Hand-over after the visit to the rental firm that equips works fire brigades at refineries and tank farms.

They want a radio-controlled, wheeled firefighting robot with its water nozzle on a boom, so that nobody stands near a burning tank. They'll take 20 a year. The first three must be with brigades before summer, so long-lead special parts would hurt.

What it has to do:
- Throw 20 L/s at 8 bar from at least 4 m up, 40 m far. The nozzle should sweep 200 degrees, from 10 down to 60 up. Water comes through the brigade's hose, with an 80 mm claw coupling, at up to 10 bar.
- Pick up a standard 1,000 L liquid container from the floor and carry it to the crew: 1,000 kg in all. Its foot is 1,200 x 1,000 mm, with openings from 18 to 100 mm above the floor. The load may be at most half of what tips the machine at full reach.
- Spray with the boom up on yards that fall 3 degrees.
- Drive at 10 km/h, turn round on the spot, clear 200 mm under the belly, and cross broken glass and hot debris.
- Pull 40 kN with a winch when its rope is nearly all out.
- Work four hours without refuelling.

Limits: with the boom down it passes a gate 2.2 m wide and a door 3 m high. Their trailer takes 4,000 kg, with the container empty. If the radio link drops, it must stop, hold itself and shut the water.

They'd pay about €180,000, so parts and labour should stay under €110,000.

We have laser cutting, folding, welding, turning, milling and assembly. Our suppliers cover casting, forging, gears, heat treatment, mouldings, pipework, hydraulics and electronics.

---

**One boom for two jobs**

The brief asks for two lifts: a nozzle to 4 m, and a 1,000 kg container from the floor. A light nozzle mast on the deck would still leave me needing lifting gear for the container, so I'd pay for two sets of pivots, cylinders and valves. I use one pair of arms with a fork carriage, and put the nozzle on the carriage beside the container.

The arms pivot 1,696 mm up on two rear towers, and the carriage pin is 2,486 mm out. Lifting through 79.5 degrees takes that pin from 301 to 3,465 mm. With the carriage level, a level jet leaves at 3,465 + 895 + 278 = 4,638 mm. With the arms down, the forks lie 46 to 81 mm above the floor, inside the container's openings.

At full reach the load hangs 1,576 mm ahead of the front axle. I estimate that 2,090 kg tips the machine, so 1,000 kg is 48%. This needs weight in the tail: eight 80 mm slabs and a tail block, about 370 kg, lying 1.82 m behind the front axle. They supply 370 x 1.82 / 1.576 = 430 kg of the tipping load. Without them half the tipping load would be 830 kg, too little.

More tail weight would harm the other case. A level 10 bar jet pushes back with about 1,000 N (22 L/s at 45 m/s), or 4.6 kN·m about the ground. With the container empty and the arms up, I estimate that it tips backward on 7 degrees. The controller reads an inclinometer on the frame and allows half of that.

**Power and wheels**

Four hours at half of 55 kW is 110 kWh. A battery for that weighs about 730 kg and costs a quarter of the budget, so I take a diesel. It drives a tandem pump for the wheels and a gear pump for the cylinders and winch.

Turning on the spot rules out ordinary steered axles. Four separately steered wheels would do it, at four times the mechanism. I fix the wheels and run the two sides at different speeds. The worst turn is loaded on dry asphalt. At the trailer's limit of 4,000 kg, with 940 kg of water on top, it takes 0.7 x 48.5 kN x 0.607 m / 1.49 m = 13.8 kN a side.

Four hub motors would need four brakes and 2.2 kN·m each. One 560 cm³ motor a side, with a spring-applied brake, gives 2.02 kN·m, and chains on 11 and 24 teeth make that 4.4 kN·m. That is 10.6 kN at the tyre, and 14.9 kN at peak. Spot turns with a full load therefore use the peak rating. If one chain takes a whole side's peak pull, it carries 2.84 / 0.0564 = 50 kN, against a strength of 172 kN.

The chains run in closed oil-filled cases. Each axle housing slides 12 mm in its slots to set its chain, and a jack screw bears the pull. The front wheels carry the load, so their chains run next to the axle bearings. The price is that the front chain pulls 59 mm out on the motor shaft: 35.8 kN x 59 mm on a 55 mm neck gives 130 MPa, and 182 at peak. Torque and the neck's 2 mm fillet add to that, so I still have to work out the fatigue life of shaft and chains. The tyres are solid, because of the glass and debris.

**Plate, and a few exceptions**

At 20 machines a year no press tool pays. The frame is laser-cut and folded plate, welded: two 12 mm S355 side plates 680 mm apart, a 12 mm floor, and 5 mm S235 tower shells. The lower halves of the towers are the fuel and oil tanks, which saves two separate vessels. Pin bosses are turned, welded in and then bored, so that welding distortion doesn't reach the pins.

The axle housings are different. Each would start as 183 kg of round bar (340 mm by 257 mm), so I have them sand cast in ductile iron, then turned. A pattern is affordable for 80 a year. The nozzle's gear cases are milled from aluminium block.

Each arm is an 80 x 140 x 6 tube, with a knee of 8 mm cheeks closed by 6 mm strips. At the lift lug the load, carriage and arm make about 15 kN·m an arm. If the tube carried that alone, its 85 cm³ would see about 176 MPa of 355, and the cheeks share it.

Two 80 mm lift cylinders push with 106 kN each at 21 MPa. Their lever is shortest, 270 mm, with the arms up. There they give 57 kN·m, against about 25 from the load and 9 from the arms and carriage. A 50 mm rod, 1,443 mm between pins, buckles at 305 kN. The two tilt cylinders pull with 90 kN together on at least 149 mm: 13.5 kN·m, against about 9. Load-holding valves keep both axes still if a hose bursts.

**Getting water past four moving joints**

A hose along the whole arm would swing and chafe. I run DN80 stainless pipe up the tower and along the left arm, with braided hoses only at the pivot and the carriage. At 20 L/s the pipe runs at 3.7 m/s. A guard keeps the front hose straight for its first stretch, so that it passes the front tyre when the arms come down. I estimate 45 mm there, and a bend radius of 185 mm where the hose allows 160.

Pan and elevation use the same swivel. Pressure pushes each apart with 1 MPa x 4,780 mm² = 4.8 kN, and its crossed-roller bearing is rated at 42 kN static. The jet's line crosses both axes, so its recoil doesn't turn them, and the drives mainly face seal friction. A 1.6 N·m gear motor through a 60:1 worm at 40% gives 38 N·m, and the worm holds without a brake. A butterfly valve below the nozzle is shut by its own spring.

The wheel brakes close without pressure and the pumps centre without current. A lost link or a stop button cuts the coils, the fuel and the water together.

Oil hoses and leads pass the side plates in grommets. The tilt hoses and the harness run inside the arms. At the nozzle, the supply and the pan motor's lead make one free turn round the neck, which draws in and opens out as it pans.

**Building and reaching things**

The frame is welded, bored and painted first. Axle units are built on the bench and shimmed, then bolted to the chain cases, and the chains are closed through a service opening. Arms and lift cylinders follow. The engine drops in with its pumps already on, then come the deck, door, hood, carriage, water line, nozzle, container and wheels. For service the hood and deck unbolt, the rear door swings 92 degrees with the winch on it, and both tanks have 200 mm clean-outs.

**Check against the brief**

- Inlet: an 80 mm claw coupling is fitted. Flanges, hoses and valve are PN16; the coupling must be ordered for 10 bar too.
- Flow of 20 L/s at 8 bar: to be tested. A 10 bar supply leaves 2 bar for height and losses. Throw of 40 m: to be tested.
- Nozzle height: met, 4.64 m. Sweep: met, 240 degrees, from 15 down to 75 up relative to a level carriage.
- Load of 1,000 kg: met by the lift and tilt forces at their shortest levers. The container weighs nearly 60 kg, so it may hold only about 940 L. Half the tipping load: 48% by estimate, to be tested.
- Spraying on 3 degrees: 3.5 allowed by estimate with an empty container on, to be tested. Bare forks lack its 60 kg x 9.81 m/s² x 2.05 m = 1.2 kN·m, so they aren't shown to pass; their tipping angle must be calculated before release.
- Speed: met, 74 rpm on 830 mm tyres is 11.5 km/h. Spot turn: at peak pressure only, with 8% to spare, before chain losses, on a guessed grip of 0.7; to be tested with a full container on dry asphalt. If it stalls, it needs larger motors. Belly: met, 250 mm.
- Glass and hot debris: solid tyres rule out punctures; the heat is to be tested.
- Winch: rated 45 kN with the rope nearly out, so 40 kN can be met only with the machine anchored. Its braked tyres grip with about 0.7 x 33.8 = 24 kN. A full drum pulls only 21 kN. Each side plate therefore has an anchor eye at the nose, 745 mm up and level with the rope, so that the pull can't rear the machine. Either eye could bear the 45 kN alone: the 2 x 27 x 12 mm of steel beside its hole would see 69 MPa. Two 4.75 t shackles and two 3 m straps, rated 5 t each, must go with the machine, so that one side's can bear it alone too; they aren't in the parts list yet. With the arms down the carriage blocks the straps, so the forks are raised above them first. The rear door, its hinges and the drop pin carry the pull too, and must still be checked for 45 kN before release.
- Four hours: met. The fuel tank holds about 0.36 m² x 0.22 m = 79 L. Full power burns 55 kW x 0.23 kg/kWh / 0.84 kg/L = 15 L/h, so that is some five hours.
- Gate and door: met, about 1.94 m wide over the nozzle's leads when it faces ahead, and 2.63 m high to the aerial's tip.
- Mass: 3,450 kg by estimate. Adding up the pieces gives nearer 3,700, and fuel, oil, hoses and leads come on top, so little is left below 4,000. To be weighed. Before that, I must total every mass, redo both tipping sums, and thin plate if it's over.
- Lost link: the spring brakes close, and the valve's spring shuts the water in 5 s. Holding a full load on 3 degrees takes 0.24 kN·m a motor; the maker must state the brakes' torque. The stopping distance is to be tested.
- Cost: not costed, so €110,000 isn't shown until parts and labour are priced. Folded plate, one boom, two wheel motors, tanks inside the towers and catalogue hydraulics serve it, and also the summer date. That date stays open until suppliers give lead times for castings, motors and pumps.

I accept some limits. The forks roll back only 7.5 degrees with the arms down and dump 28 at the top. The bars have plain edges, so only forks with square hooks fit. The carried container doesn't feed the nozzle, and its two clamps are bolted on by hand. If they're forgotten, the container can slide off when the forks dump or the machine stops hard. Before release, the controller must be made to sense an unclamped container, and to carry it only low, rolled back and at a walk. Until then, safe carrying with forgotten clamps is missed. I still have to work out which switches tell a clamp that holds a container from one bolted on too early, whose peg stops the container nearly 60 mm short, and from empty forks. The model doesn't have this safeguard. Away from carrying height, the controller holds the machine to a walk, since a sudden stop could tip it.

design.py (build123d, millimetres) builds the pieces and their assembly, and ends with product, the parts list, where each made piece names the folder of its shop programs. Its other words: bodies: what moves as one, the first standing still; joins: how the copies of a body hold; joints: a tree, each at 0 in the pose drawn; stops: copies that meet at the end of a range; loops: pins that close a linkage; couples: gears, screws, belts and cables; rolls: how it runs on the floor; cables: drawn only; order: each copy with the way it comes from, and how far; show: about six seconds of the product at work; along: threaded on before the wire is fixed; carries: the load of its use; yearly: how many are made in a year; spec: the ratings, loads, sizes and flows of such a product; drives: what moves each axis; tools: tool points with their payload. Part 1 of 7:

FILE: design.py
"""Radio-controlled firefighting robot on a skid-steer base.

Sizes and places are the machine's own: x forward, y to its left, z up. HEADING turns the whole to face +y.
"""

import math
from functools import cache

from build123d import *


HEADING = Rot(0, 0, 90)
RIGHT, LEFT = SIDES = (-1, 1)
UPWARD = (Align.CENTER, Align.CENTER, Align.MIN)
DOWNWARD = (Align.CENTER, Align.CENTER, Align.MAX)
CLEARANCE = {3: 3.4, 4: 4.5, 5: 5.5, 6: 6.6, 8: 9, 10: 11, 12: 13.5, 16: 17.5}
PITCH = {3: 0.5, 4: 0.7, 5: 0.8, 6: 1, 8: 1.25, 10: 1.5, 12: 1.75, 16: 2, 20: 1.5}
TAP_DRILL = {3: 2.5, 4: 3.3, 5: 4.2, 6: 5, 8: 6.8, 10: 8.5, 12: 10.2, 16: 14, 20: 18.5}
HEXAGON = {6: (10, 4, 5.2), 8: (13, 5.3, 6.8), 10: (16, 6.4, 8.4), 12: (18, 7.5, 10.8), 16: (24, 10, 14.8)}  # flats, head, nut
WELD_GAP, SEAM = 0.3, 0.1  # round a boss, and between two edges
EDGE_BREAK = 0.3  # cut edges of plate that isn't tumbled are dressed by hand, before folding, welding and paint; they are drawn square

# Frame
WHEELBASE, AXLE_Z = 1214, 415  # each chain is set to 15 of play in its run by sliding its axle housing; it is tight at 607.6
MOTOR_X = 596
AXLES = (MOTOR_X - WHEELBASE / 2, MOTOR_X + WHEELBASE / 2)
FRAME_IN, MAIN_T = 340, 12
FRAME_OUT = FRAME_IN + MAIN_T
BELLY_Z, HOOD_Z, TOWER_Z = 250, 1268, 1842
FLOOR_T = 12
FLOOR_Z = BELLY_Z + 8 + FLOOR_T
NOSE = [(1295, BELLY_Z), (1368, 325), (1368, 475), (1230, 795)]
DECK_FRONT, DECK_REAR = (1112, 930), (110, 1005)
ANCHOR_EYE, ANCHOR_R, ANCHOR_HOLE = (1290, 745), 40, 26  # level with the winch's rope when it is nearly all out; for a 22 mm shackle pin
ANCHOR_FOOT = [(1215, 800), (1270, 680)]  # inside the main plate's edge
MAIN_OUTLINE = [(-787, 420), (-420, BELLY_Z), *NOSE, DECK_FRONT, DECK_REAR, (110, 1125), (-18, HOOD_Z), (-275, HOOD_Z, 20), (-420, TOWER_Z, 15),
                (-679, TOWER_Z), (-787, 1282)]
FLOOR_PATH = [(-778, 565), (-778, 425), (-418, BELLY_Z + 8), (1150, BELLY_Z + 8)]
NOSE_PATH = [(1150, BELLY_Z + 8), (1291, BELLY_Z + 8), (1360, 328), (1360, 473), (1223, 791), (1108, 922)]
HOSE_WAY, HOSE_WAY_D = (-550, 1200), 90  # from the engine bay into each tower
OUTLET_AT, OUTLET_D, RETURN_AT, RETURN_D = (-500, 410), 56, (-590, 990), 30  # the ports of each tank
FUEL_BORE, FUEL_VALVE_L, SOCKET_H, SENDER_AT, SENDER_L = 10, 110, 5, (-505, 540), 50
SUCTION_BORE, SUCTION_THREAD, OUTLET_BEND, OUTLET_TAIL, COCK_L = 40, (47.8, 2.309, 18), 65, 150, 140  # G 1 1/2: diameter, pitch and length
HAND_HOLE_AT, HAND_HOLE, STRAINER_AT, STRAINER_Z, STRAINER_FOOT_Y = (-195, 235), (190, 130), (330, 0), 65, 65
FRAME_SENSOR_AT = (800, 270)
CLEAN_OUT_AT, CLEAN_OUT, CLEAN_OUT_D, CLEAN_OUT_BOLTS_R = (-480, 850), 200, 270, 118
BOX_HOLES = [(x, z) for x in (720, 980) for z in (660, 780)]
FILTER_AT, RECEIVER_AT, EAR_PITCH = (300, 780), (530, 780), 100
CANISTER_AT = (-180, 1225)  # air cleaner and silencer
LUG, LUG_T = 50, 10
HOOD_LUGS_X, COOLER_LUGS_Z, COOLER_LUG_X = (-620, -75), (660, 1090), -735
TIE_AT, TIE_SECTION = (-735, 1200), (60, 40, 4)
TAIL_TOP_Z, TAIL_T, GUSSET_Y, GUSSET_T, GUSSET_REACH = 556, 100, 230, 12, 100
WEIGHTS, WEIGHT_T, WEIGHT_TOP_Z, WEIGHT_STEP, WEIGHT_TO = 8, 80, 594, (-548, 370), -320  # the counterweight's slabs
NOSE_SLOTS, DECK_SLOTS, HOOD_SLOTS = (400, 24, 40, 7), (270, 20, 30, 8), (290, 11, 20, 8)  # length, width, pitch and rows

# Chain cases
CASE_IN, WALL_T, TROUGH_T, CASE_TOP_Z = 452, 12, 8, 600
CASE_OUT = CASE_IN + WALL_T
CASE_REAR = -185
TROUGH_PATH = [(CASE_REAR + 8, CASE_TOP_Z), (CASE_REAR + 8, 328), (-102, BELLY_Z + 8), *NOSE_PATH[1:4], (1258, 710), (1078, 832)]
AXLE_OPENING, HOUSING_BOLTS_R, HOUSING_BOLTS = 256, 151, 8
CHAIN_TRAVEL, CHAIN_TAKE_UP = 12, 9  # of a housing in its slots, and how much of that is left for wear
JACK_BLOCK, JACK_SCREW, JACK_HEIGHT = (50, 30, 25), (16, 40), 12  # wide, high and thick; size and length; its axis above the wall
SERVICE_AT, SERVICE_OPENING, SERVICE_LAP, SERVICE_T = (520, AXLE_Z), (520, 180), 32, 5
LEVEL_PLUG_AT, CASE_DRAIN_AT = (947, 427), (190, 280)

# Side covers, deck and hood
COVER_T, LOUVRE_T = 3, 2
COVER_POSTS = [(-150, 650), (-46, 815), (130, 840), (364, 828), (590, 828), (1040, 795)]
COVER_POST_D, COVER_POST_THREAD = 25, (10, 22)
COVER_HOLES, COVER_HOLE_D = [(735, 780), (880, 780)], 8
DECK_Z, DECK_NOSE_X, DECK_HALF = 1117, 885, 300
DECK_BOLTS_X, DECK_BOLT_DROP = (170, 777), 25
DECK_FLANGE, LEDGE, WELD_NUT, NUT_PILOT = 55, (60, 16, 10), (22, 8), (16, 4)  # the nut and its pilot, across and long
LOUVRES = [(530, 1045, 640), (790, 995, 290)]  # middle x, z and length
HOOD_PATH = [(112, 1123), (-20, HOOD_Z), (-680, HOOD_Z), (-785, 1236)]
DECK_HANDLE_AT, GRAB_BEND = (440, -200), 1.5  # bend radius of handles, in diameters

# Towers: corners of the inner faces of the left one
SHELL_T, BACK_X, BACK_Y, BULGE_Y, WAIST_Z, TOWER_TOP_Y = 5, -776, 482, 615, 1110, 525
BACK_FOOT_Z, BACK_WAIST_Z, BACK_KNEE_Z, BACK_TOP_X = 430, 1190, 1280, -668
REAR_CREASE, FRONT_CREASE = (-560, -603), (-290, -500)  # x at the waist and at the top
FRONT_EDGE = (-185, -465)
ARCH = [(-455, 290), (-438, 555), (-360, 725), (-190, 845), (20, 895)]
TANK_FRONT_X, TANK_FRONT_Y, TANK_LID_Z, TANK_LID_T = 20, 520, 1075, 8
FILLER_AT, FILLER_H = (-150, 530), 60  # outboard of the lowered arm; its cap stands above the shell's rim
TANK_DRAIN_AT, DRAIN_BOSS_D = (-500, 480), 46  # x and y
TOWER_STUDS, TOWER_STUD = [(-420, 980), (-460, 855)], (18, 30)  # y and z; diameter and length
TOWER_CHEEK_Y, CHEEK_PLATE_T, TOWER_CAP_T = 506, 12, 10
TOWER_WEB_X, TOWER_WEB_T, WEB_HOLE_AT, RIB_T = -600, 8, (420, 1215), 8
RIBS_Z = (490, 562, 621), (490, 562, 653, 1018, 1101)  # in the right tank and in the left one
WORK_LAMPS = [(-630, 1790, 180), (-540, 1790, 0)]  # x, z and the way each shines
LAMP_LEADS_AT = (-640, 1735)
TAIL_LAMP_AT, TAIL_SCREWS, TOW_EYE_AT, TOW_EYE_T = (415, 1190), [(-28, 0), (28, 0)], (462, 490), 15
AERIAL_AT, AERIAL_FEET = (393, 1370), (60, 290)
AERIAL_SCREWS = [(x, y) for y in AERIAL_FEET for x in (-25, 25)]
LEAD_HOLE, AERIAL_LEAD_AT, CAMERA_LEAD_AT, SENSOR_LEAD_AT = 14, (0, -60), (20, 0), (-75, 0)

# Arms, in their own frame: x along the tube from the pivot, z square to it
PIVOT, ARM_ANGLE, ARM_Y, LIFT_RANGE = (-517, 1696), 61.5, 450, 79.5
TUBE_W, TUBE_H, TUBE_WALL, TUBE_FROM, TUBE_TO = 80, 140, 6, 70, 1450
CHEEK_T, STRIP_T = 8, 6
ARM_HALF = TUBE_W / 2 + CHEEK_T
LIFT_BASE, LIFT_LUG, HORN, TIP = (-430, 1170), (1010, -140), (1942, 214), (2388, -691)
CROSS_AT, CROSS_D, CROSS_WALL = (2172, -464), 114.3, 8
TIE_DOWN_AT, TIE_DOWN_RING, HEEL_HOLE_AT, STUD_AT = (2252, -556), (34, 58, 5), (2218, -632), (1996, -122)
KNEE_LUG_AT, KNEE_LUG, KNEE_LUG_HOLE = (1560, -138), (135, 46, 8), (42, -10, 12)
LINE_D, LINE_SPAN, LINE_ASIDE, LINE_CLAMP_AT, LINE_CLAMP = 12, (-130, 270), -23, 170, (30, 34, 26)  # along the knee's top strip
ARM_SENSOR_AT, SENSOR_SCREWS = 0.35, [(-32, 0), (32, 0)]  # how far along the knee's top strip
KNEE_BACK_FOOT = 40  # in line with the tube's top wall and butt-welded to it, so that the arm's top flange is unbroken
KNEE_BACK_PATH = [(1780, 196), (TUBE_TO + KNEE_BACK_FOOT, TUBE_H / 2), (TUBE_TO + SEAM, TUBE_H / 2)]
KNEE_TOP_PATH = [(2325, -615), (2280, -536), (1976, -17), (1948, 100)]
KNEE_BELLY_PATH = [(1230, -78), (1600, -129), (1783, -171), (1997, -294), (2112, -487), (2315, -688)]
PIN_D, PIN_PLAY, BOSS_D, EYE_W, HUB_D, HUB_W, BUSH_D, BUSH_L = 40, 0.3, 70, 60, 80, 100, 50, 45
FLAG_T, FLAG_REACH, FLAG_BOLT = 8, 58, 8
PIVOT_FLAG, BASE_FLAG, LUG_FLAG, HORN_FLAG, TIP_FLAG, LEVER_FLAG = -15, -20, 10, -150, 70, -90  # the way each pin's flag points
SHORT_BOSS, MIDDLE_BOSS, PIVOT_BOSS, LONG_BOSS = 17, 37, 59, 79
ARM_PIN, CARRIAGE_PIN, BASE_PIN, PIVOT_PIN = 104, 144, 186, 228
GREASE_BORE, GREASE_THREAD = 11.8, (13.16, 1.337, 12)  # G 1/4: diameter, pitch and depth
LIFT_BORE, LIFT_ROD, LIFT_CLOSED, LIFT_STROKE, LIFT_BARREL = 80, 50, 830, 620, 774
TILT_BORE, TILT_ROD, TILT_CLOSED, TILT_STROKE, TILT_BARREL = 63, 35, 755, 495, 665

GROMMETS = {"Lead grommet": (LEAD_HOLE, SHELL_T, 7), "Sensor grommet": (LEAD_HOLE, STRIP_T, 7), "Lamp grommet": (25, MAIN_T, 16),
            "Web grommet": (50, TOWER_WEB_T, 38), "Guide grommet": (HOSE_WAY_D, 5, 78),
            "Hose grommet": (HOSE_WAY_D, MAIN_T, 78)}  # hole, plate and bore

# Carriage, in its own frame: x forward from its pin, z up
CARRIAGE_TILT, ROLL_BACK, DUMP = 7, 80, 35
LEVER = (110, 255)
CARRIAGE_LUG_T, CARRIAGE_LUG_OUT = 12, 68
PLATE_X, PLATE_T, PLATE_HALF, PLATE_LOW, PLATE_HIGH = 170, 10, 535, -130, 330
TORQUE_TUBE_AT, TORQUE_TUBE_D, TORQUE_TUBE_WALL = (105, 115), 76.1, 5
BAR_X, BAR_T, BAR_H, BAR_LOW, BAR_SPAN, BAR_HALF = 220, 40, 100, -92, 407, 537  # the height of ISO 2328 class II, with plain edges for its dovetails
BARS_Z = (BAR_LOW + BAR_H / 2, BAR_LOW + BAR_SPAN - BAR_H / 2)
WEBS_Y = (-505, -180, 180, 505)
FORK_Y, FORK_W, FORK_T, FORK_L, FORK_Z = 400, 100, 35, 1000, -220
POST_T, RAIL, RAIL_X, TOP_RAIL_Z, MID_RAIL_Z, UPRIGHT_L = 20, 40, 275, 725, 450, 235
PANEL_Y, PANEL_T, RAIL_WALL, WEB_T, CLAMP_T = (250, 840), 8, 3, 20, 15
TANK_X, TANK_SIZE, PALLET_Z, CAGE_R, CAGE_RAIL, BOTTLE_R = 810, (1000, 1200), -320, 130, (19, 16), 180
CAGE_RAILS_Z = (265, 460, 575, 805, 1068)  # above the pallet's foot
CLAMP_BOLTS, PEG_D, PEG_L, PEG_DROP = [(228, 332), (276, 332)], 25, 85, 35

# Wheels and axles; the axle unit's z runs outward from the case wall
TYRE_R, TYRE_W, TREAD, LUGS, RIM_R, RIM_LIP_R = 415, 290, 32, 22, 254, 290
STUDS, STUD_CIRCLE, WHEEL_PILOT, DISC_T = 8, 203.2, 152, 12
HUB_FACE, HUB_T, HUB_FLANGE_D = 281, 20, 250
HOUSING_D, HOUSING_T, HOUSING_L, HOUSING_BACK, HOUSING_CORE = 340, 20, 246, -11, 110
HOUSING_WASHER = (13, 24, 3)
BEARING_BORE, BEARING_OD, BEARING_T, CUP_W, CONE_W = 70, 125, 26.25, 21, 24  # 30214
INNER_CUP_Z, OUTER_CUP_Z, SEAL_Z, SEAL_SIZE = 12.25, 199.75, 232, (100, 130, 12)
BEARING_GROWTH, END_FLOAT, SHIM = 0.22, 0.08, (70.2, 90, 1.3)  # what the press fits add to the pair's length; the shim's bore, outside and thickness
CHAIN_PITCH, ROLLER_D, CHAIN_INNER, CHAIN_OUTER, LINK_H, CHAIN_LINKS = 31.75, 19.05, 19.05, 39, 30, 56  # ANSI 100 heavy
DRIVE_TEETH, WHEEL_TEETH, TOOTH_W, SPROCKET_L, SPROCKET_RECESS = 11, 24, 18, 68, 8
SPROCKET_Y = (FRAME_OUT + CASE_IN - SPROCKET_L) / 2
SPROCKET_Z = SPROCKET_Y - CASE_OUT
SPLINE_MODULE, SPLINE_ANGLE, SPLINE_PLAY, AXLE_SPLINES = 2, 25, 0.2, 32
MOTOR_SPLINE_D, MOTOR_SPLINE_ANGLE, MOTOR_SPLINES, MOTOR_SPLINE_PLAY = 60, 30, 28, 0.1  # DIN 5480 W 60 x 2 x 30 x 28, and N 60 in the sprocket
MOTOR_SHAFT_D, MOTOR_NECK = 70, (55, 6, 2)  # the neck behind the splines: diameter, length and fillet
AXLE_END, SPLINE_END, NECK_END = SPROCKET_Z + 10, SPROCKET_Z + 60, -16
MOTOR_PILOT, MOTOR_BOLTS_R, MOTOR_BOLTS, MOTOR_FLANGE_T, MOTOR_PORTS_Z = 150, 122, 8, 18, (-195, -150)
BRAKE_PORT, DRAIN_PORT = (112, 0, -230), (-122, 0, -95)

# Engine bay
FLYWHEEL = (160, 660)
ENGINE_FEET = [(x, side * 285) for side in SIDES for x in (-420, 20)]
BRACKET_Z, BRACKET_T, BUFFER_H, FOOT_T = 480, 15, 40, 12
FAN_Z, PUMP_L, GEAR_PUMP_L = 880, 460, 120
VALVE_AT, VALVE_FEET = (900, 0), [(x, y) for x in (-70, 70) for y in (-170, 170)]
BATTERY_X, BATTERY_Y, BATTERY = 1140, 155, (175, 278, 190)
BATTERY_RODS_X, BATTERY_ROD_L, STRAP_W, STRAP_T = (BATTERY_X - 105, BATTERY_X + 105), 210, 40, 5
BATTERY_POSTS, BATTERY_POST, POST_COVER = [(-55, -100), (-55, 100)], (18, 20), (34, 34)  # diameter and height
NOSE_CAMERA_AT, NOSE_WINDOW, ISOLATOR_Y, ISOLATOR_KNOB = (1133, -230, 820), (74, 94), -190, 38
EXHAUST_AT, EXHAUST_D, EXHAUST_COLLAR = (-268, -235), 70, (88.9, 3.2, 250)  # the lagged tail pipe leaves through the floor
COOLANT_FILLER = (-85, -120, 10)  # from the cooler's lugs and above its top; behind the tie tube and the hood, under the door's top
SHIELD_X, SHIELD_T, SHIELD_Z, SHIELD_REACH, SHIELD_BOLTS = -345, 1.5, (1060, 1250), 195, [(-320, 1090), (-320, 1230)]
BAFFLE_X, BAFFLE_T, BAFFLE_WAY = -700, 5, (311, 800)
GUIDES_X, GUIDE_Y, GUIDE_WAYS_Z, OVAL = (85, -300), 283, (980, 880), (84, 34)  # a round way for each tower, the right one's on top
GUIDE_OVAL_AT = (305, 778)
CONTROL_BOX, MONITOR_BOX = (230, 160, 70), (130, 100, 55)
CONTROL_BOARD, MONITOR_BOARD, BOARD_T, BOARD_INSET, BOARD_Z = (180, 110), (90, 60), 1.6, 5, 10
CONTROL_GLANDS, MONITOR_GLANDS, GLAND_Z = (-84, -28, 0, 28, 56, 84, -56), (-36, -12, 12, 36), 30
CONTROL_SOCKETS = [*[(x, -42) for x in (-73, -55, -28, 12, 44, 70)], (-64, 0)]  # one for each gland
MONITOR_SOCKETS = [(x, -22) for x in (-30, -14, 5, 24)]
LEAD_CLIPS = {"Loop clip": (19, 10), "Door clip": (6, 6)}  # the eye of each P-clip, long and wide
CLIP_W, CLIP_T, CLIP_REACH = 12, 1.5, 16

# Rear door, bumper and winch
DOOR_T, DOOR_X, DOOR_FRONT, DOOR_HALF, DOOR_FACE_HALF, DOOR_CHAMFER_X = 5, -886, -790, 346, 312, -846
DOOR_TOP = (1176, 1222)  # at its face and at its front edge
GRILLE_HALF, GRILLE_Z, GRILLE_T, GRILLE_SLOTS = 250, (650, 1082), 6, 21
GROMMET_AT, STOP_BUTTON_Z, DOOR_HANDLE_Z = (276, 840), 965, 950
VISOR_TOP, VISOR_HALF, VISOR_FOOT = 1295, 68, 28  # wide enough for the punch
VISOR_SCREWS = [(x, side * (VISOR_HALF + VISOR_FOOT - 10)) for side in SIDES for x in (-28, 32)]
SHELF_Z, SHELF_T, RIM_T, LIP_T, BUMPER_X, BUMPER_HALF = 612, 10, 25, 6, -1072, 445
HINGE_AT, HINGE_Z, HINGE_HOLE, KNUCKLE_L, HINGE_LUG_T = (-828, 402), 1061, 16.25, 60, 12
HINGE_BUSH, LATCH_GAP, LATCH_HOLE = (16, 22, 20, 28, 3), 3, 17.5  # bore, outside, length, and the flange's diameter and thickness
DOOR_HELD, DOOR_RANGE, STAY_AT, STAY_PIN = 90, 92, (-812, 302), (16, 10, 10, 60)  # shank, tip, tip's length and shank's
STAY_HEAD, STAY_LIFT, KEEPER = (20, 25), 2, (10, 12, 16, 7, 13)  # the keeper's shoulder and head, across and long, and its thread
HINGE_ARM_T, HINGE_ARM_H, DROP_PIN_L = 25, 50, 85
DOOR_POST = (45, 25, 540)  # takes the winch's pull up to the top hinge
SHELF_SLOT_AT, SHELF_SLOT = (DOOR_X + 18, 273), (80, 20)  # inside the door's corner on the hinge side
BUMPER_LOW = SHELF_Z - SHELF_T - RIM_T - LIP_T
WINCH_AT, WINCH_FEET = (-980, -15, 712), [(x, y) for x in (-57.15, 57.15) for y in (-127, 127)]
ROPE_R, HOOK_AT, ROPE_FERRULE = 72, (-1090, -100, 575), (20, 35, 80)  # the ferrule's diameter, and its ends above the hook
WINCH_PORTS, WINCH_PORT_Z, ELBOW_TURN, HOSE_ELBOW = [(18, 195), (-18, 195)], 76, 55, (22, 22, 30)  # the elbow's stem, bend and ferrule
DOOR_CLIP_Z = 1040

# Water way: DN80 pipe, EN 1092-1 PN16 flanges, EN 10253 elbows
PIPE_D, PIPE_WALL, ELBOW_R, PIPE_Y = 88.9, 3.2, 114, 655
FLANGE_D, FLANGE_T, FLANGE_L, FLANGE_CIRCLE, FLANGE_BOLTS, GASKET_T = 200, 20, 50, 160, 8, 2
RISER_X, INLET_Z, RISER_L, RISER_BRACKETS_Z = -740, 535, 445, (665, 1015)
RISER_BRACKET_T, RISER_BRACKET_BASE = 10, 130
ARM_PIPE_Z, ARM_PIPE_FROM, ARM_PIPE_L, ARM_BRACKETS_X = 15, 340, 1580, (620, 1150, 1680)
KNEE_ELBOW, HOSE_GUARD_L = 30, 210  # they aim the monitor's hose over the front tyre when the arms are down
PIPE_BRACKET_T, PIPE_BRACKET_W, PIPE_BOLT_Z, PIPE_BOLT_PITCH, PAD_T = 6, 90, 42, 56, 12
TEE_RUN, REDUCER_L, HOSE_END_L, HOSE_D, HOSE_COLLAR = 86, 90, 70, 92, (102, 26)
WATER_VALVE_L, WATER_VALVE_D, WATER_VALVE_BORE, WATER_VALVE_STEM = 46, 132, 80, (14, 170)  # a wafer of EN 558 series 20
TIE_W, TIE_T, ARM_TIE_X = 8, 1.5, 1800

# Monitor; a swivel's z runs with the water, from its housing's weld end
MONITOR_AT, PAN, ELEVATION, YOKE_RISE = (620, 715, 895), -12, 36, 20
WATERWAY_D, WATERWAY_BORE, LONG_ELBOW_R, SHORT_ELBOW_R = 76.1, 66.1, 95, 64
SWIVEL_L, SWIVEL_BODY_D, SWIVEL_FLANGE_D, SWIVEL_FLANGE_Z, SWIVEL_FLANGE_T = 118, 112, 160, 58, 22
YOKE_PIPE_L = SWIVEL_L + SHORT_ELBOW_R - LONG_ELBOW_R  # the jet's line crosses the pan axis
SEAL_BORE, RING_GROOVES_Z, RING_GROOVE_D, RING_GROOVE_W = 78, (21, 28), 74, 3.15
WEEP_D, WEEP_Z, WEEP_X, WEEPS_Y = 4, 33, 44, (-8, 0, 8)  # between the seals and the bearing
THIN_BEARING, THIN_BEARING_Z, WHEEL_SEAT_D = (80, 120, 16), 42, 82  # crossed rollers
WORM_MODULE, WORM_TEETH, WORM_PITCH_D, WORM_Z, WORM_FACE, WORM_BACKLASH = 2, 60, 24, 80, 16, 0.5
WORM_X = (WORM_MODULE * WORM_TEETH + WORM_PITCH_D) / 2
WORM_LEAD = math.pi * WORM_MODULE
WORM_HELIX = math.degrees(math.atan(WORM_MODULE / WORM_PITCH_D))
WORM_THREAD_HALF, WORM_SHOULDER, WORM_BEARING, WORM_SLOT = 22, 50, (15, 32, 9), (6, 6)  # 6002
GEAR_CASE_H, GEAR_FLOOR, GEAR_ROOM_D, GEAR_COVER_T, BLOCK_X, BLOCK_HALF, MOTOR_SQUARE = 44, 4, 130, 6, 96, 64, 33
CASE_SCREWS = [(72.5 * math.cos(math.radians(a)), 72.5 * math.sin(math.radians(a))) for a in (65, 145, 215, 295)]
DOWEL_D, DOWEL_R, WHEEL_DOWEL_L, COVER_DOWEL_L = 8, 50.5, 28, 14  # the end stops, pressed in flush with the far face
PAN_RANGE, ELEVATION_RANGE = 120, (-15, 75)
KEY, KEY_Z, BOX_SCREWS_Y = (6, 6, 20), 75, (-38, 38)
MONITOR_SHELF_T, SHELF_BOLTS = 10, [(y, z) for y in (-65, 65) for z in (-40, -130)]
SHELF_CAMERA_AT, SHELF_TAB_W = (170, 85), 50  # from the pan axis
NIPPLE_L, NOZZLE_L, PATTERN_TRAVEL = 45, 200, 25
PAN_LOOP_R, PAN_LOOP_Z = 135, 122


def outline(corners):
    """A sketch through corners (x, y), or (x, y, radius) where one is rounded."""
    with BuildSketch(mode=Mode.PRIVATE) as shape:
        Polygon(*[corner[:2] for corner in corners], align=None)
        for x, y, radius in (corner for corner in corners if len(corner) == 3):
            fillet(shape.vertices().sort_by_distance((x, y, 0))[0], radius)
    return shape.sketch


def polar(centre, reach, angle):
    return centre[0] + reach * math.cos(math.radians(angle)), centre[1] + reach * math.sin(math.radians(angle))


def ring_of(count, radius, centre=(0, 0)):
    """Evenly spaced points, none of them on the x axis."""
    return [polar(centre, radius, (k + 0.5) * 360 / count) for k in range(count)]


def round_about(before, centre, radius, after):
    """The corner (x, y, radius) of an anticlockwise outline that runs round a pin at that radius."""
    def tangent(point, way):
        bearing = math.degrees(math.atan2(point[1] - centre[1], point[0] - centre[0]))
        return bearing + way * math.degrees(math.acos(radius / math.dist(point[:2], centre)))
    start = tangent(before, 1)
    sweep = (tangent(after, -1) - start) % 360
    return (*polar(centre, radius / math.cos(math.radians(sweep / 2)), start + sweep / 2), radius)


def bend_radius(thickness):
    return thickness if thickness < 4 else 1.25 * thickness if thickness < 6 else 1.5 * thickness if thickness < 12 else 2 * thickness


def bent_section(path, thickness):
    """The section of a folded strip; the metal lies to the left of the path."""
    points = [Vector(point) for point in path]
    ways = [(b - a).normalized() for a, b in zip(points, points[1:])]
    near, far = [], []
    for point, before, after in zip(points, ways[:1] + ways, ways + ways[-1:]):
        mitre = (before + after).normalized()
        other = point + Vector(-mitre.Y, mitre.X) * (thickness / mitre.dot(before))
        turn, inner = before.cross(after).Z, bend_radius(thickness)
        radii = [(), ()] if abs(turn) < 1e-6 else [(inner + thickness,), (inner,)][::1 if turn > 0 else -1]
        near.append((point.X, point.Y, *radii[0]))
        far.append((other.X, other.Y, *radii[1]))
    return outline(near + far[::-1])


def normal_of(facet):
    corners = [Vector(corner) for corner in facet]
    return sum((a.cross(b) for a, b in zip(corners, corners[1:] + corners[:1])), Vector()).normalized()


def folded(facets, thickness):
    """A folded sheet. Each facet lists its inner corners, anticlockwise seen from outside; an edge that two share is a bend."""
    trimmed, bends = [[Vector(corner) for corner in facet] for facet in facets], []
    for i, first in enumerate(facets):
        for j, second in enumerate(facets[:i]):
            for a, b in zip(first, first[1:] + first[:1]):
                if a in second and b in second:
                    along, out, other = (Vector(b) - Vector(a)).normalized(), normal_of(first), normal_of(second)
                    angle, convex = out.get_angle(other), out.cross(other).dot(along) > 0
                    radius = bend_radius(thickness) + (0 if convex else thickness)
                    setback = radius * math.tan(math.radians(angle / 2))
                    for corner in (a, b):
                        trimmed[i][first.index(corner)] += out.cross(along) * setback
                        trimmed[j][second.index(corner)] -= other.cross(along) * setback
                    p, q = trimmed[i][first.index(a)], trimmed[i][first.index(b)]
                    edge = Face(Wire.make_polygon([p, q, q + out * thickness, p + out * thickness]))
                    bends.append(Solid.revolve(edge, angle, Axis(p - out * radius, along) if convex else Axis(p + out * radius, -along)))
    plates = [Solid.extrude(Face(Wire.make_polygon(corners)), normal_of(facet) * thickness) for corners, facet in zip(trimmed, facets)]
    return plates[0].fuse(*plates[1:], *bends, tol=1e-4) if bends else plates[0]


def on_plane(points, x, z):
    """The point at x and z on the plane through three points."""
    a, normal = points[0], normal_of(points)
    return x, a[1] - (normal.X * (x - a[0]) + normal.Z * (z - a[2])) / normal.Y, z


def between(a, b, x):
    return a[1] + (b[1] - a[1]) * (x - a[0]) / (b[0] - a[0])


def handed(part, side):
    return part if side == LEFT else mirror(part, about=Plane.XZ, mode=Mode.PRIVATE)


def facing(at, way, x_dir=None):
    """The place at a point whose z points that way."""
    return Location(Plane(origin=at, z_dir=way, x_dir=x_dir))


def across(point, y, way, angle=0):
    """The place at a point of the side view whose z points along y, with its x at that angle."""
    x, z = polar((0, 0), 1, angle)
    return facing((point[0], y, point[1]), (0, way, 0), (x, 0, z))


def block(xs, ys, zs, mode=Mode.ADD):
    with Locations(tuple(sum(span) / 2 for span in (xs, ys, zs))):
        Box(*[abs(b - a) for a, b in (xs, ys, zs)], mode=mode)


def rod(start, end, d, mode=Mode.ADD):
    run = Vector(end) - Vector(start)
    with Locations(facing(start, run)):
        Cylinder(d / 2, run.length, align=UPWARD, mode=mode)


def holes(points, d, mode=Mode.SUBTRACT):
    with Locations(*points):
        Circle(d / 2, mode=mode)


def slots(size, columns=(0,), mode=Mode.ADD):
    """Rows of air slots that run along x."""
    length, width, pitch, rows = size
    with Locations(*[(x, 0) for x in columns]), GridLocations(0, pitch, 1, rows):
        SlotOverall(length, width, mode=mode)


def on_slope(top, foot, y=0):
    """The plane in the middle of a front face that falls from top to foot in the side view; its x runs to the left."""
    return Plane(origin=((top[0] + foot[0]) / 2, y, (top[1] + foot[1]) / 2), x_dir=(0, 1, 0), z_dir=(top[1] - foot[1], 0, foot[0] - top[0]))


def turn_section(section, mode=Mode.ADD):
    """Revolves a half section (radius, z) about z."""
    revolve(Plane.XZ * outline(section), Axis.Z, mode=mode)


def tapped_end(z, d, depth, way=1):
    """A blind tapped hole along z with its drill's point; way is the direction into the metal."""
    core = TAP_DRILL[d] / 2
    turn_section([(0, z), (d / 2, z), (d / 2, z + way * depth), (core, z + way * depth), (core, z + way * (depth + 3 * PITCH[d])),
                  (0, z + way * (depth + 3 * PITCH[d] + 0.6 * core))], Mode.SUBTRACT)


def blind_tap(start, way, d, depth):
    start, way = Vector(start), Vector(way)
    rod(start, start + way * depth, d, Mode.SUBTRACT)
    rod(start, start + way * (depth + 3 * PITCH[d]), TAP_DRILL[d], Mode.SUBTRACT)


def sleeve(bore, outside, length, lead_in=0.5):
    with BuildPart() as ring:
        Cylinder(outside / 2, length, align=UPWARD)
        Cylinder(bore / 2, length, align=UPWARD, mode=Mode.SUBTRACT)
        if lead_in:
            chamfer(ring.edges().filter_by(GeomType.CIRCLE), lead_in)
    return ring.part


def involute_corners(module, teeth, angle, thinner, tip, root, steps=3):
    """The outline of involute teeth from radius root to tip; a tooth points along x."""
    # Each flank is a few straight facets on the involute
    pitch = module * teeth / 2
    base = pitch * math.cos(math.radians(angle))
    roll = lambda r: math.tan(a := math.acos(min(base / r, 1))) - a
    radii = [root + (tip - root) * k / steps for k in range(steps + 1)]
    flank = [(r, math.degrees((math.pi * module / 2 - thinner) / (2 * pitch) + roll(pitch) - roll(r))) for r in radii]
    return [polar((0, 0), r, 360 * k / teeth + way * half) for k in range(teeth) for way in (-1, 1) for r, half in flank[::-way]]


def axle_spline_corners():
    """The bore of a wheel sprocket."""
    pitch = SPLINE_MODULE * AXLE_SPLINES / 2
    return involute_corners(SPLINE_MODULE, AXLE_SPLINES, SPLINE_ANGLE, -SPLINE_PLAY, pitch + SPLINE_MODULE + SPLINE_PLAY, pitch - 0.8 * SPLINE_MODULE)


def motor_spline_corners(hub=False):
    """The motor's shaft, or the bore of its sprocket, to DIN 5480."""
    shift = (MOTOR_SPLINE_D - SPLINE_MODULE * (MOTOR_SPLINES + 1.1)) / 2
    thicker = 2 * shift * math.tan(math.radians(MOTOR_SPLINE_ANGLE)) + MOTOR_SPLINE_PLAY * hub
    tip = MOTOR_SPLINE_D / 2 - (0 if hub else 0.1 * SPLINE_MODULE)
    return involute_corners(SPLINE_MODULE, MOTOR_SPLINES, MOTOR_SPLINE_ANGLE, -thicker, tip, tip - SPLINE_MODULE, 2)


def hex_bolt(d, length):
    flats, head, _ = HEXAGON[d]
    with BuildPart() as bolt:
        with BuildSketch():
            RegularPolygon(flats / 2, 6, major_radius=False)
        extrude(amount=head)
        turn_section([(0, 0), (flats * 0.58, 0), (flats * 0.58, head * 0.85), (flats / 2, head), (0, head)], Mode.INTERSECT)
        Cylinder(d / 2, length, align=DOWNWARD)
    return bolt.part


def hex_nut(d):
    flats, _, height = HEXAGON[d]
    with BuildPart() as nut:
        with BuildSketch():
            RegularPolygon(flats / 2, 6, major_radius=False)
            Circle(d / 2, mode=Mode.SUBTRACT)
        extrude(amount=height)
    return nut.part


def lock_nut(d):
    flats, _, height = HEXAGON[d]
    with BuildPart() as nut:
        add(hex_nut(d))
        turn_section([(d / 2, height), (0.47 * flats, height), (0.4 * flats, height + 0.3 * d), (d / 2, height + 0.3 * d)])
    return nut.part


def cap_screw(d, length):
    head, key = {3: (5.5, 2.5), 4: (7, 3), 5: (8.5, 4), 6: (10, 5), 8: (13, 6)}[d]
    with BuildPart() as screw:
        Cylinder(head / 2, d, align=UPWARD)
        Cylinder(d / 2, length, align=DOWNWARD)
        with BuildSketch(Plane.XY.offset(d)):
            RegularPolygon(key / 2, 6, major_radius=False)
        extrude(amount=-0.55 * d, mode=Mode.SUBTRACT)
    return screw.part


def set_screw(d, length):
    with BuildPart() as screw:
        Cylinder(d / 2, length, align=DOWNWARD)
        chamfer(screw.edges().sort_by(Axis.Z)[0], d / 8)
        with BuildSketch():
            RegularPolygon(d / 4, 6, major_radius=False)
        extrude(amount=-0.6 * d, mode=Mode.SUBTRACT)
    return screw.part


def hexagon(flats, low, high):
    """Spanner flats about z."""
    extrude(Plane.XY.offset(low) * outline(ring_of(6, flats / math.sqrt(3))), high - low)


def make_dowel(length):
    with BuildPart() as dowel:
        Cylinder(DOWEL_D / 2, length, align=UPWARD)
        chamfer(dowel.edges().filter_by(GeomType.CIRCLE), 0.8)
    return dowel.part


def round_bar(d, length):
    with BuildPart() as bar:
        Cylinder(d / 2, length, align=UPWARD)
    return bar.part


def grab_bar(d, span, height):
    """A rod bent to a U, standing on z = 0 along x."""
    with BuildPart() as bar:
        with BuildLine() as path:
            FilletPolyline((-span / 2, 0, 0), (-span / 2, 0, height), (span / 2, 0, height), (span / 2, 0, 0), radius=GRAB_BEND * d)
        with BuildSketch():
            holes([(-span / 2, 0)], d, Mode.ADD)
        sweep(path=path.line)
    return bar.part


def box_tube(width, height, wall, length):
    """A hollow section along x from the origin."""
    with BuildPart() as tube:
        with BuildSketch(Plane.YZ):
            RectangleRounded(width, height, 2 * wall)
            RectangleRounded(width - 2 * wall, height - 2 * wall, wall, mode=Mode.SUBTRACT)
        extrude(amount=length)
    return tube.part


# Frame

DECK_BOLTS = [(x, between(DECK_REAR, DECK_FRONT, x) - DECK_BOLT_DROP) for x in DECK_BOLTS_X]


def ears(centre):
    return [(centre[0] + way * EAR_PITCH / 2, centre[1]) for way in SIDES]


def make_main_plate():
    with BuildPart() as plate:
        with BuildSketch(Plane.XZ):
            add(outline(MAIN_OUTLINE))
            add(outline([*ANCHOR_FOOT, round_about(ANCHOR_FOOT[1], ANCHOR_EYE, ANCHOR_R, ANCHOR_FOOT[0])]))
            holes([ANCHOR_EYE], ANCHOR_HOLE)
            holes([PIVOT, LIFT_BASE], BOSS_D + WELD_GAP)
            holes([polar(PIVOT, FLAG_REACH, PIVOT_FLAG), polar(LIFT_BASE, FLAG_REACH, BASE_FLAG)], FLAG_BOLT)
            holes([(MOTOR_X, AXLE_Z)], MOTOR_PILOT + 0.3)
            holes(ring_of(MOTOR_BOLTS, MOTOR_BOLTS_R, (MOTOR_X, AXLE_Z)), 12)
            holes([HOSE_WAY], HOSE_WAY_D)
            holes([OUTLET_AT], OUTLET_D + WELD_GAP)
            holes([RETURN_AT], RETURN_D + WELD_GAP)
            holes([SENDER_AT], 20)
            holes([CLEAN_OUT_AT], CLEAN_OUT)
            holes(ring_of(6, CLEAN_OUT_BOLTS_R, CLEAN_OUT_AT), 8)
            holes(BOX_HOLES + SHIELD_BOLTS + ears(FILTER_AT) + ears(RECEIVER_AT) + ears(CANISTER_AT) + [lamp[:2] for lamp in WORK_LAMPS], 8)
            holes([LAMP_LEADS_AT], GROMMETS["Lamp grommet"][0])
            holes(DECK_BOLTS, CLEARANCE[10])
        extrude(amount=MAIN_T / 2, both=True)
    return plate.part


VALVE_BOLTS = [(VALVE_AT[0] + x, VALVE_AT[1] + y) for x, y in VALVE_FEET]


def make_floor():
    with BuildPart() as floor:
        extrude(Plane.XZ * bent_section(FLOOR_PATH, FLOOR_T), FRAME_IN, both=True)
        with BuildSketch(Plane.XY.offset(FLOOR_Z)):
            holes(VALVE_BOLTS, 10, Mode.ADD)
            holes([EXHAUST_AT], EXHAUST_D + 10, Mode.ADD)
            holes(ears((STRAINER_AT[0], STRAINER_AT[1] + STRAINER_FOOT_Y)), 8, Mode.ADD)
            holes([(FRAME_SENSOR_AT[0], FRAME_SENSOR_AT[1] + y) for y, _ in SENSOR_SCREWS], 6, Mode.ADD)
            with Locations(HAND_HOLE_AT):  # under the oil cock's lever; it drains the bay too
                SlotOverall(*HAND_HOLE)
            holes([(-150, 0)], 60, Mode.ADD)  # under the sump's drain
        extrude(amount=-FLOOR_T, mode=Mode.SUBTRACT)
    return floor.part


def make_exhaust_collar():
    """Stands round the tail pipe, so that spilt fuel or oil can't drain along it."""
    d, wall, height = EXHAUST_COLLAR
    return sleeve(d - 2 * wall, d, height, 0)


NOSE_RUN = Vector(NOSE_PATH[4]) - Vector(NOSE_PATH[3])
ISOLATOR = facing((NOSE_PATH[3][0] + NOSE_RUN.X / 2, ISOLATOR_Y, NOSE_PATH[3][1] + NOSE_RUN.Y / 2), (-NOSE_RUN.Y, 0, NOSE_RUN.X),
                  (0, -1, 0)) * Pos(0, 0, FLOOR_T)


def make_nose_plate():
    with BuildPart() as nose:
        extrude(Plane.XZ * bent_section(NOSE_PATH, FLOOR_T), FRAME_IN, both=True)
        with BuildSketch(on_slope(NOSE_PATH[5], NOSE_PATH[4], NOSE_CAMERA_AT[1])):
            with Locations((0, 16)):
                RectangleRounded(*NOSE_WINDOW, 12)  # the driving camera's lens stands out of it
        with BuildSketch(on_slope(NOSE_PATH[4], NOSE_PATH[3])):
            slots(NOSE_SLOTS, [100])
        with BuildSketch(ISOLATOR):
            Circle(ISOLATOR_KNOB / 2 + 1)
            holes(ears((0, 0)), 8, Mode.ADD)
        extrude(amount=-FLOOR_T, mode=Mode.SUBTRACT)
    return nose.part


def make_tail_block():
    """The rear end of the counterweight, in the plan of the door."""
    half = FRAME_IN - 1
    with BuildPart() as tail:
        with BuildSketch():
            add(outline([(FLOOR_PATH[0][0], half), (DOOR_CHAMFER_X, half), (DOOR_X, DOOR_FACE_HALF), (DOOR_X, -DOOR_FACE_HALF),
                         (DOOR_CHAMFER_X, -half), (FLOOR_PATH[0][0], -half)]))
        extrude(amount=-TAIL_T)
    return tail.part


def make_tail_gusset():
    with BuildPart() as gusset:
        with BuildSketch(Plane.XZ):
            add(outline([(0, 0), (-GUSSET_REACH, 0), (-GUSSET_REACH, -15), (0, 15 - TAIL_T)]))
        extrude(amount=GUSSET_T / 2, both=True)
    return gusset.part


def make_counterweight():
    """One slab: it lies on the floor's slope, under the cooler, and runs on under the sump."""
    (back, _), knee, heel = FLOOR_PATH[:3]
    lift = FLOOR_T * math.dist(knee, heel) / (heel[0] - knee[0])
    slope = lambda x: (x, between(knee, heel, x) + lift)
    back, (step_x, step_z) = back + FLOOR_T, WEIGHT_STEP
    with BuildPart() as slab:
        with BuildSketch(Plane.XZ):
            add(outline([(*slope(back), 30), slope(heel[0] - 20), (heel[0] + 20, FLOOR_Z + 3), (WEIGHT_TO, FLOOR_Z + 3), (WEIGHT_TO, step_z),
                         (step_x, step_z, 20), (step_x, WEIGHT_TOP_Z - 45), (step_x - 70, WEIGHT_TOP_Z), (back, WEIGHT_TOP_Z)]))
        extrude(amount=WEIGHT_T / 2, both=True)
    return slab.part


def make_tie_tube():
    return box_tube(*TIE_SECTION, 2 * FRAME_IN)


def make_lug(hole=10, reach=35):
    """Takes a bolt of the hood or the cooler; its edge at y = 0 is welded on."""
    with BuildPart() as lug:
        with BuildSketch():
            add(outline([(-LUG / 2, 0), (LUG / 2, 0), (LUG / 2, reach + 15, 10), (-LUG / 2, reach + 15, 10)]))
            holes([(0, reach)], hole)
        extrude(amount=-LUG_T)
    return lug.part


def make_camera_lug():
    return make_lug(CLEARANCE[10], FRAME_IN + NOSE_CAMERA_AT[1])


def make_deck_ledge():
    with BuildPart() as ledge:
        Box(*LEDGE, align=DOWNWARD)
    return ledge.part


COOLER_HALF, COOLER_Z = 280, (600, 1150)


def make_baffle():
    """Shuts the bay round the cooler, so that the fan can't draw its hot air back; the counterweight closes it below."""
    top, half = between(*HOOD_PATH[-2:], BAFFLE_X) - COVER_T - 2, COOLER_HALF + 2
    with BuildPart() as baffle:
        with BuildSketch(Plane.YZ):
            add(outline([(-FRAME_IN, top), (-FRAME_IN, WEIGHT_TOP_Z + 1), (-half, WEIGHT_TOP_Z + 1), (-half, COOLER_Z[1] + 2, 3),
                         (half, COOLER_Z[1] + 2, 3), (half, WEIGHT_TOP_Z + 1), (FRAME_IN, WEIGHT_TOP_Z + 1), (FRAME_IN, top)]))
            with Locations(BAFFLE_WAY):
                SlotOverall(*OVAL, rotation=90, mode=Mode.SUBTRACT)
        extrude(amount=-BAFFLE_T)
    return baffle.part


def make_hose_guide():
    """Keeps the hoses and leads on the left wall, away from the engine and its exhaust."""
    inner, high, low = GUIDE_Y - HOSE_WAY_D / 2 - 12, GUIDE_WAYS_Z[0] + HOSE_WAY_D / 2 + 10, GUIDE_OVAL_AT[1] - 55
    with BuildPart() as guide:
        with BuildSketch(Plane.YZ):
            add(outline([(FRAME_IN, low), (FRAME_IN, high), (inner, high, 40), (inner, GUIDE_WAYS_Z[1] - 40, 40), (GUIDE_OVAL_AT[0] - 30, low, 20)]))
            holes([(GUIDE_Y, z) for z in GUIDE_WAYS_Z], HOSE_WAY_D)
            with Locations(GUIDE_OVAL_AT):
                SlotOverall(*OVAL, rotation=90, mode=Mode.SUBTRACT)
        extrude(amount=-BAFFLE_T)
    return guide.part


def make_heat_shield():
    """Stands between the silencer and the hoses that cross to the right tower; its foot lies on y = 0."""
    with BuildPart() as shield:
        extrude(Plane.XY.offset(SHIELD_Z[0]) * bent_section([(SHIELD_X, SHIELD_REACH), (SHIELD_X, 0), (SHIELD_X + 40, 0)], SHIELD_T),
                SHIELD_Z[1] - SHIELD_Z[0], dir=(0, 0, 1))
        with BuildSketch(Plane.XZ):
            holes(SHIELD_BOLTS, CLEARANCE[8], Mode.ADD)
        extrude(amount=-SHIELD_T, mode=Mode.SUBTRACT)
    return shield.part


def make_engine_bracket():
    with BuildPart() as bracket:
        with BuildSketch():
            add(outline([(-80, 0), (80, 0), (45, 100, 15), (-45, 100, 15)]))
            holes([(0, FRAME_IN - abs(ENGINE_FEET[0][1]))], 12)
        extrude(amount=-BRACKET_T)
    return bracket.part


def make_chain_trough():
    with BuildPart() as trough:
        extrude(Plane.XZ * bent_section(TROUGH_PATH, TROUGH_T), (CASE_IN - FRAME_OUT) / 2, both=True)
    return trough.part


CASE_TOP_SPAN = (TROUGH_PATH[0][0] + TROUGH_T, 1296)


def make_case_top():
    with BuildPart() as top:
        with BuildSketch():
            Rectangle(CASE_TOP_SPAN[1] - CASE_TOP_SPAN[0], CASE_IN - FRAME_OUT, align=(Align.MIN, Align.CENTER))
        extrude(amount=-TROUGH_T)
    return top.part


SERVICE_HALF = (SERVICE_OPENING[0] - SERVICE_OPENING[1]) / 2
SERVICE_BOLTS = [polar((end * SERVICE_HALF, 0), end * (SERVICE_OPENING[1] + SERVICE_LAP) / 2, angle) for end in SIDES for angle in (-90, -30, 30, 90)]
SERVICE_BOLTS += [(x * SERVICE_HALF / 3, y * (SERVICE_OPENING[1] + SERVICE_LAP) / 2) for x in SIDES for y in SIDES]


OPENING_SHIFT = CHAIN_TAKE_UP - CHAIN_TRAVEL / 2  # from an axle as drawn to the middle of its travel
AXLE_OPENINGS = [(x + away * OPENING_SHIFT, AXLE_Z) for x, away in zip(AXLES, SIDES)]


def make_jack_block():
    """Its screw pushes an axle housing away from the motor, and bears the chain's pull. The screw lies on z, and the wall at -y."""
    wide, high, thick = JACK_BLOCK
    with BuildPart() as jack:
        with BuildSketch():
            with Locations((0, high / 2 - JACK_HEIGHT)):
                Rectangle(wide, high)
            holes([(0, 0)], JACK_SCREW[0])
        extrude(amount=thick)
    return jack.part


def make_case_wall():
    top = CASE_TOP_Z + 12
    with BuildPart() as wall:
        with BuildSketch(Plane.XZ):
            add(outline([(CASE_REAR, top), (CASE_REAR, 325), (-105, BELLY_Z), *NOSE[:3], (1309, top)]))
            for opening in AXLE_OPENINGS:
                holes([opening], AXLE_OPENING)
                holes(ring_of(HOUSING_BOLTS, HOUSING_BOLTS_R, opening), 12)
            with Locations(SERVICE_AT):
                SlotOverall(*SERVICE_OPENING, mode=Mode.SUBTRACT)
                holes(SERVICE_BOLTS, 8)
            holes([LEVEL_PLUG_AT, CASE_DRAIN_AT], 20)
        extrude(amount=WALL_T / 2, both=True)
    return wall.part


def make_service_cover(thickness=SERVICE_T, opening=None):
    with BuildPart() as cover:
        with BuildSketch():
            SlotOverall(*[size + 2 * SERVICE_LAP for size in SERVICE_OPENING])
            holes(SERVICE_BOLTS, CLEARANCE[8])
            if opening:
                SlotOverall(*opening, mode=Mode.SUBTRACT)
        extrude(amount=thickness)
    return cover.part


def make_service_gasket():
    # Drawn as cut; its bolts squeeze it by a fifth, as they do the flange gaskets
    return make_service_cover(GASKET_T, SERVICE_OPENING)


def make_tank_cover(thickness=SERVICE_T, opening=0):
    with BuildPart() as cover:
        with BuildSketch():
            Circle(CLEAN_OUT_D / 2)
            holes(ring_of(6, CLEAN_OUT_BOLTS_R), CLEARANCE[8])
            if opening:
                holes([(0, 0)], opening)
        extrude(amount=thickness)
    return cover.part


def make_tank_gasket():
    return make_tank_cover(GASKET_T, CLEAN_OUT)


def make_drain_boss():
    return sleeve(20, DRAIN_BOSS_D, WALL_T, 0)


def make_level_plug():
    with BuildPart() as plug:
        Cylinder(10, WALL_T, align=DOWNWARD)
        Cylinder(13, 4, align=UPWARD)
        with BuildSketch():
            RegularPolygon(9.5, 6, major_radius=False)
        extrude(amount=14)
    return plug.part


def make_cover_post():
    with BuildPart() as post:
        Cylinder(COVER_POST_D / 2, CASE_OUT - FRAME_OUT, align=DOWNWARD)
        tapped_end(0, *COVER_POST_THREAD, -1)
    return post.part


# Towers; their lower halves are the oil tank (left) and the fuel tank (right)

BACK_WAIST = (BACK_X, BACK_Y, BACK_WAIST_Z)
REAR_WAIST, FRONT_WAIST = (REAR_CREASE[0], BULGE_Y, WAIST_Z), (FRONT_CREASE[0], BULGE_Y, WAIST_Z)
REAR_TOP, FRONT_TOP = (REAR_CREASE[1], TOWER_TOP_Y, TOWER_Z), (FRONT_CREASE[1], TOWER_TOP_Y, TOWER_Z)
BACK_KNEE = on_plane([BACK_WAIST, REAR_WAIST, REAR_TOP], BACK_X, BACK_KNEE_Z)
BACK_TOP = on_plane([BACK_WAIST, REAR_WAIST, REAR_TOP], BACK_TOP_X, TOWER_Z)

BACK_FOOT = (BACK_X, BACK_Y, BACK_FOOT_Z)
REAR_FOOT = (REAR_CREASE[0], BULGE_Y, between((BACK_X, BACK_FOOT_Z), ARCH[0], REAR_CREASE[0]))
ARCH_EDGE = [(x, BULGE_Y, z) for x, z in ARCH[:-1]]
TANK_FRONT = [FRONT_WAIST, ARCH_EDGE[-1], (TANK_FRONT_X, TANK_FRONT_Y, WAIST_Z)]
TANK_CHIN = on_plane(TANK_FRONT, *ARCH[-1])
BACK_SLOPE = Plane(origin=(BACK_X, 0, BACK_KNEE_Z), x_dir=(0, -1, 0), z_dir=(BACK_KNEE_Z - TOWER_Z, 0, BACK_TOP_X - BACK_X)).offset(SHELL_T)
AERIAL_FOOT = Location(BACK_SLOPE) * Pos(-AERIAL_AT[0], AERIAL_AT[1] - BACK_KNEE_Z)


def inboard(point):
    return point[0], FRAME_OUT, point[2]


@cache
def make_lower_shell(side=LEFT):
    facets = [[BACK_FOOT, BACK_WAIST, REAR_WAIST, REAR_FOOT],
              [REAR_FOOT, REAR_WAIST, FRONT_WAIST, *ARCH_EDGE[::-1]],
              [ARCH_EDGE[-1], FRONT_WAIST, TANK_FRONT[2], TANK_CHIN]]
    with BuildPart() as shell:
        add(folded(facets, SHELL_T))
    return handed(shell.part, side)


@cache
def make_upper_shell(side=LEFT):
    edge_low = on_plane(TANK_FRONT, FRONT_EDGE[0], WAIST_Z)
    edge_top = on_plane([FRONT_WAIST, FRONT_TOP, edge_low], FRONT_EDGE[1], TOWER_Z)
    flank = [REAR_WAIST, REAR_TOP, FRONT_TOP, FRONT_WAIST]
    with BuildPart() as shell:
        add(folded([[BACK_WAIST, BACK_KNEE, BACK_TOP, REAR_TOP, REAR_WAIST], flank, [FRONT_WAIST, FRONT_TOP, edge_top, edge_low]], SHELL_T))
        for (x, z), d in ((PIVOT, BOSS_D + 3), (LIFT_BASE, 40)):  # the lower hole reaches the base pin's grease nipple
            with Locations(facing(on_plane(flank[:3], x, z - WELD_GAP), normal_of(flank))):
                Cylinder(d / 2, 3 * SHELL_T, mode=Mode.SUBTRACT)
    return handed(shell.part, side)


@cache
def make_tower_back(side=LEFT):
    facets = [[inboard(BACK_FOOT), inboard(BACK_KNEE), BACK_KNEE, BACK_WAIST, BACK_FOOT],
              [inboard(BACK_KNEE), inboard(BACK_TOP), BACK_TOP, BACK_KNEE]]
    y, z = TAIL_LAMP_AT
    with BuildPart() as back:
        add(folded(facets, SHELL_T))
        with BuildSketch(BACK_SLOPE):
            with Locations((-405, 490)):
                SlotOverall(105, 42, rotation=90)  # lifting slot
            if side == LEFT:
                with Locations((-AERIAL_AT[0], AERIAL_AT[1] - BACK_KNEE_Z)):
                    holes(AERIAL_SCREWS, 5, Mode.ADD)
                    holes([AERIAL_LEAD_AT], LEAD_HOLE, Mode.ADD)
        extrude(amount=-SHELL_T, mode=Mode.SUBTRACT)
        with BuildSketch(Plane.YZ.offset(BACK_X)):
            holes([(y + aside, z) for aside, _ in TAIL_SCREWS], 5, Mode.ADD)
            holes([(y, z)], LEAD_HOLE, Mode.ADD)  # tail lamp's lead
        extrude(amount=-SHELL_T, mode=Mode.SUBTRACT)
    return handed(back.part, side)


def tank_drain(side):
    """Under the lowest end of the tank's bottom, with z pointing out."""
    x, y = TANK_DRAIN_AT
    down = (ARCH[0][1] - BACK_FOOT_Z, 0, BACK_X - ARCH[0][0])
    return facing((x, side * y, between((BACK_X, BACK_FOOT_Z), ARCH[0], x)), down, (0, 1, 0)) * Pos(0, 0, SHELL_T)


@cache
def make_tank_floor(side=LEFT):
    """Bottom, wheel arch and front of the tank. The front ends flush with the lid, so that water runs off it."""
    rim = [(x, y - 0.4, z) for x, y, z in (BACK_FOOT, REAR_FOOT, *ARCH_EDGE, TANK_CHIN, on_plane(TANK_FRONT, TANK_FRONT_X, TANK_LID_Z))]
    facets = [[inboard(rim[0]), *rim[:3], inboard(rim[2])], *[[inboard(a), a, b, inboard(b)] for a, b in zip(rim[2:], rim[3:])]]
    with BuildPart() as floor:
        add(folded(facets, SHELL_T))
        with Locations(tank_drain(LEFT)):
            Cylinder(12, SHELL_T, align=DOWNWARD, mode=Mode.SUBTRACT)
    return handed(floor.part, side)


def make_tank_lid():
    crease_x = between(ARCH[-2][::-1], (WAIST_Z, FRONT_CREASE[0]), TANK_LID_Z)
    rim = [(TANK_FRONT_X, on_plane(TANK_FRONT, TANK_FRONT_X, TANK_LID_Z)[1]), (crease_x, BULGE_Y), REAR_WAIST[:2], BACK_FOOT[:2]]
    with BuildPart() as lid:
        with BuildSketch():
            add(outline([(BACK_X, FRAME_OUT), (TANK_FRONT_X, FRAME_OUT), *[(x, y - WELD_GAP) for x, y in rim]]))
            holes([FILLER_AT], 60 + WELD_GAP)
        extrude(amount=TANK_LID_T / 2, both=True)
    return lid.part


def make_tower_cap():
    with BuildPart() as cap:
        with BuildSketch():
            add(outline([(BACK_TOP_X, FRAME_OUT), (-560, FRAME_OUT), (-560, TOWER_TOP_Y - 0.1), (REAR_TOP[0], TOWER_TOP_Y - 0.4),
                         (BACK_TOP_X, BACK_TOP[1] - 0.4)]))
        extrude(amount=TOWER_CAP_T / 2, both=True)
    return cap.part


CHEEK_TOP = TOWER_Z - TOWER_CAP_T


def make_tower_cheek():  # carries the outer ends of the pivot pin and the cylinder's base pin
    with BuildPart() as cheek:
        with BuildSketch(Plane.XZ):
            add(outline([(TOWER_WEB_X, TANK_LID_Z), (-260, TANK_LID_Z), (-260, 1150, 20), (-495, CHEEK_TOP), (TOWER_WEB_X, CHEEK_TOP)]))
            holes([PIVOT, LIFT_BASE], BOSS_D + WELD_GAP)
        extrude(amount=CHEEK_PLATE_T / 2, both=True)
    return cheek.part


def make_tower_web():  # with the tank's lid and the cap, it ties the cheek to the main plate
    with BuildPart() as web:
        with BuildSketch(Plane.YZ):
            with Locations((FRAME_OUT, TANK_LID_Z)):
                Rectangle(TOWER_CHEEK_Y + CHEEK_PLATE_T - FRAME_OUT, CHEEK_TOP - TANK_LID_Z, align=Align.MIN)
            holes([WEB_HOLE_AT], GROMMETS["Web grommet"][0])
        extrude(amount=TOWER_WEB_T / 2, both=True)
    return web.part


def make_tank_rib():  # takes the pull of a hinge lug, tow eye or riser bracket to the main plate
    front = TOWER_WEB_X - TOWER_WEB_T - 10
    flank = [(x, between(BACK_FOOT, REAR_WAIST, x) - SEAM) for x in (front, BACK_X)]
    with BuildPart() as rib:
        with BuildSketch():
            add(outline([(BACK_X, FRAME_OUT), (front, FRAME_OUT), *flank]))
        extrude(amount=RIB_T / 2, both=True)
    return rib.part


def make_filler():
    with BuildPart() as filler:
        turn_section([(26, -TANK_LID_T), (30, -TANK_LID_T), (30, 0), (34, 0), (34, FILLER_H - 18), (40, FILLER_H - 18),
                      (40, FILLER_H, 4), (0, FILLER_H), (0, FILLER_H - 8), (26, FILLER_H - 8)])
    return filler.part


def make_hose_nipple():
    with BuildPart() as nipple:
        turn_section([(10, -MAIN_T), (RETURN_D / 2, -MAIN_T), (RETURN_D / 2, 0), (19, 0), (19, 10), (12.5, 10), (12.5, 34), (14, 34), (12, 42), (10, 42)])
    return nipple.part


def outlet_flange(bore):
    """A weld-in flange on a main plate; z points into the engine bay."""
    turn_section([(bore / 2, -MAIN_T), (OUTLET_D / 2, -MAIN_T), (OUTLET_D / 2, 0), (34, 0), (34, SOCKET_H), (bore / 2, SOCKET_H)])


def make_fuel_outlet():
    with BuildPart() as outlet:
        outlet_flange(20)
    return outlet.part
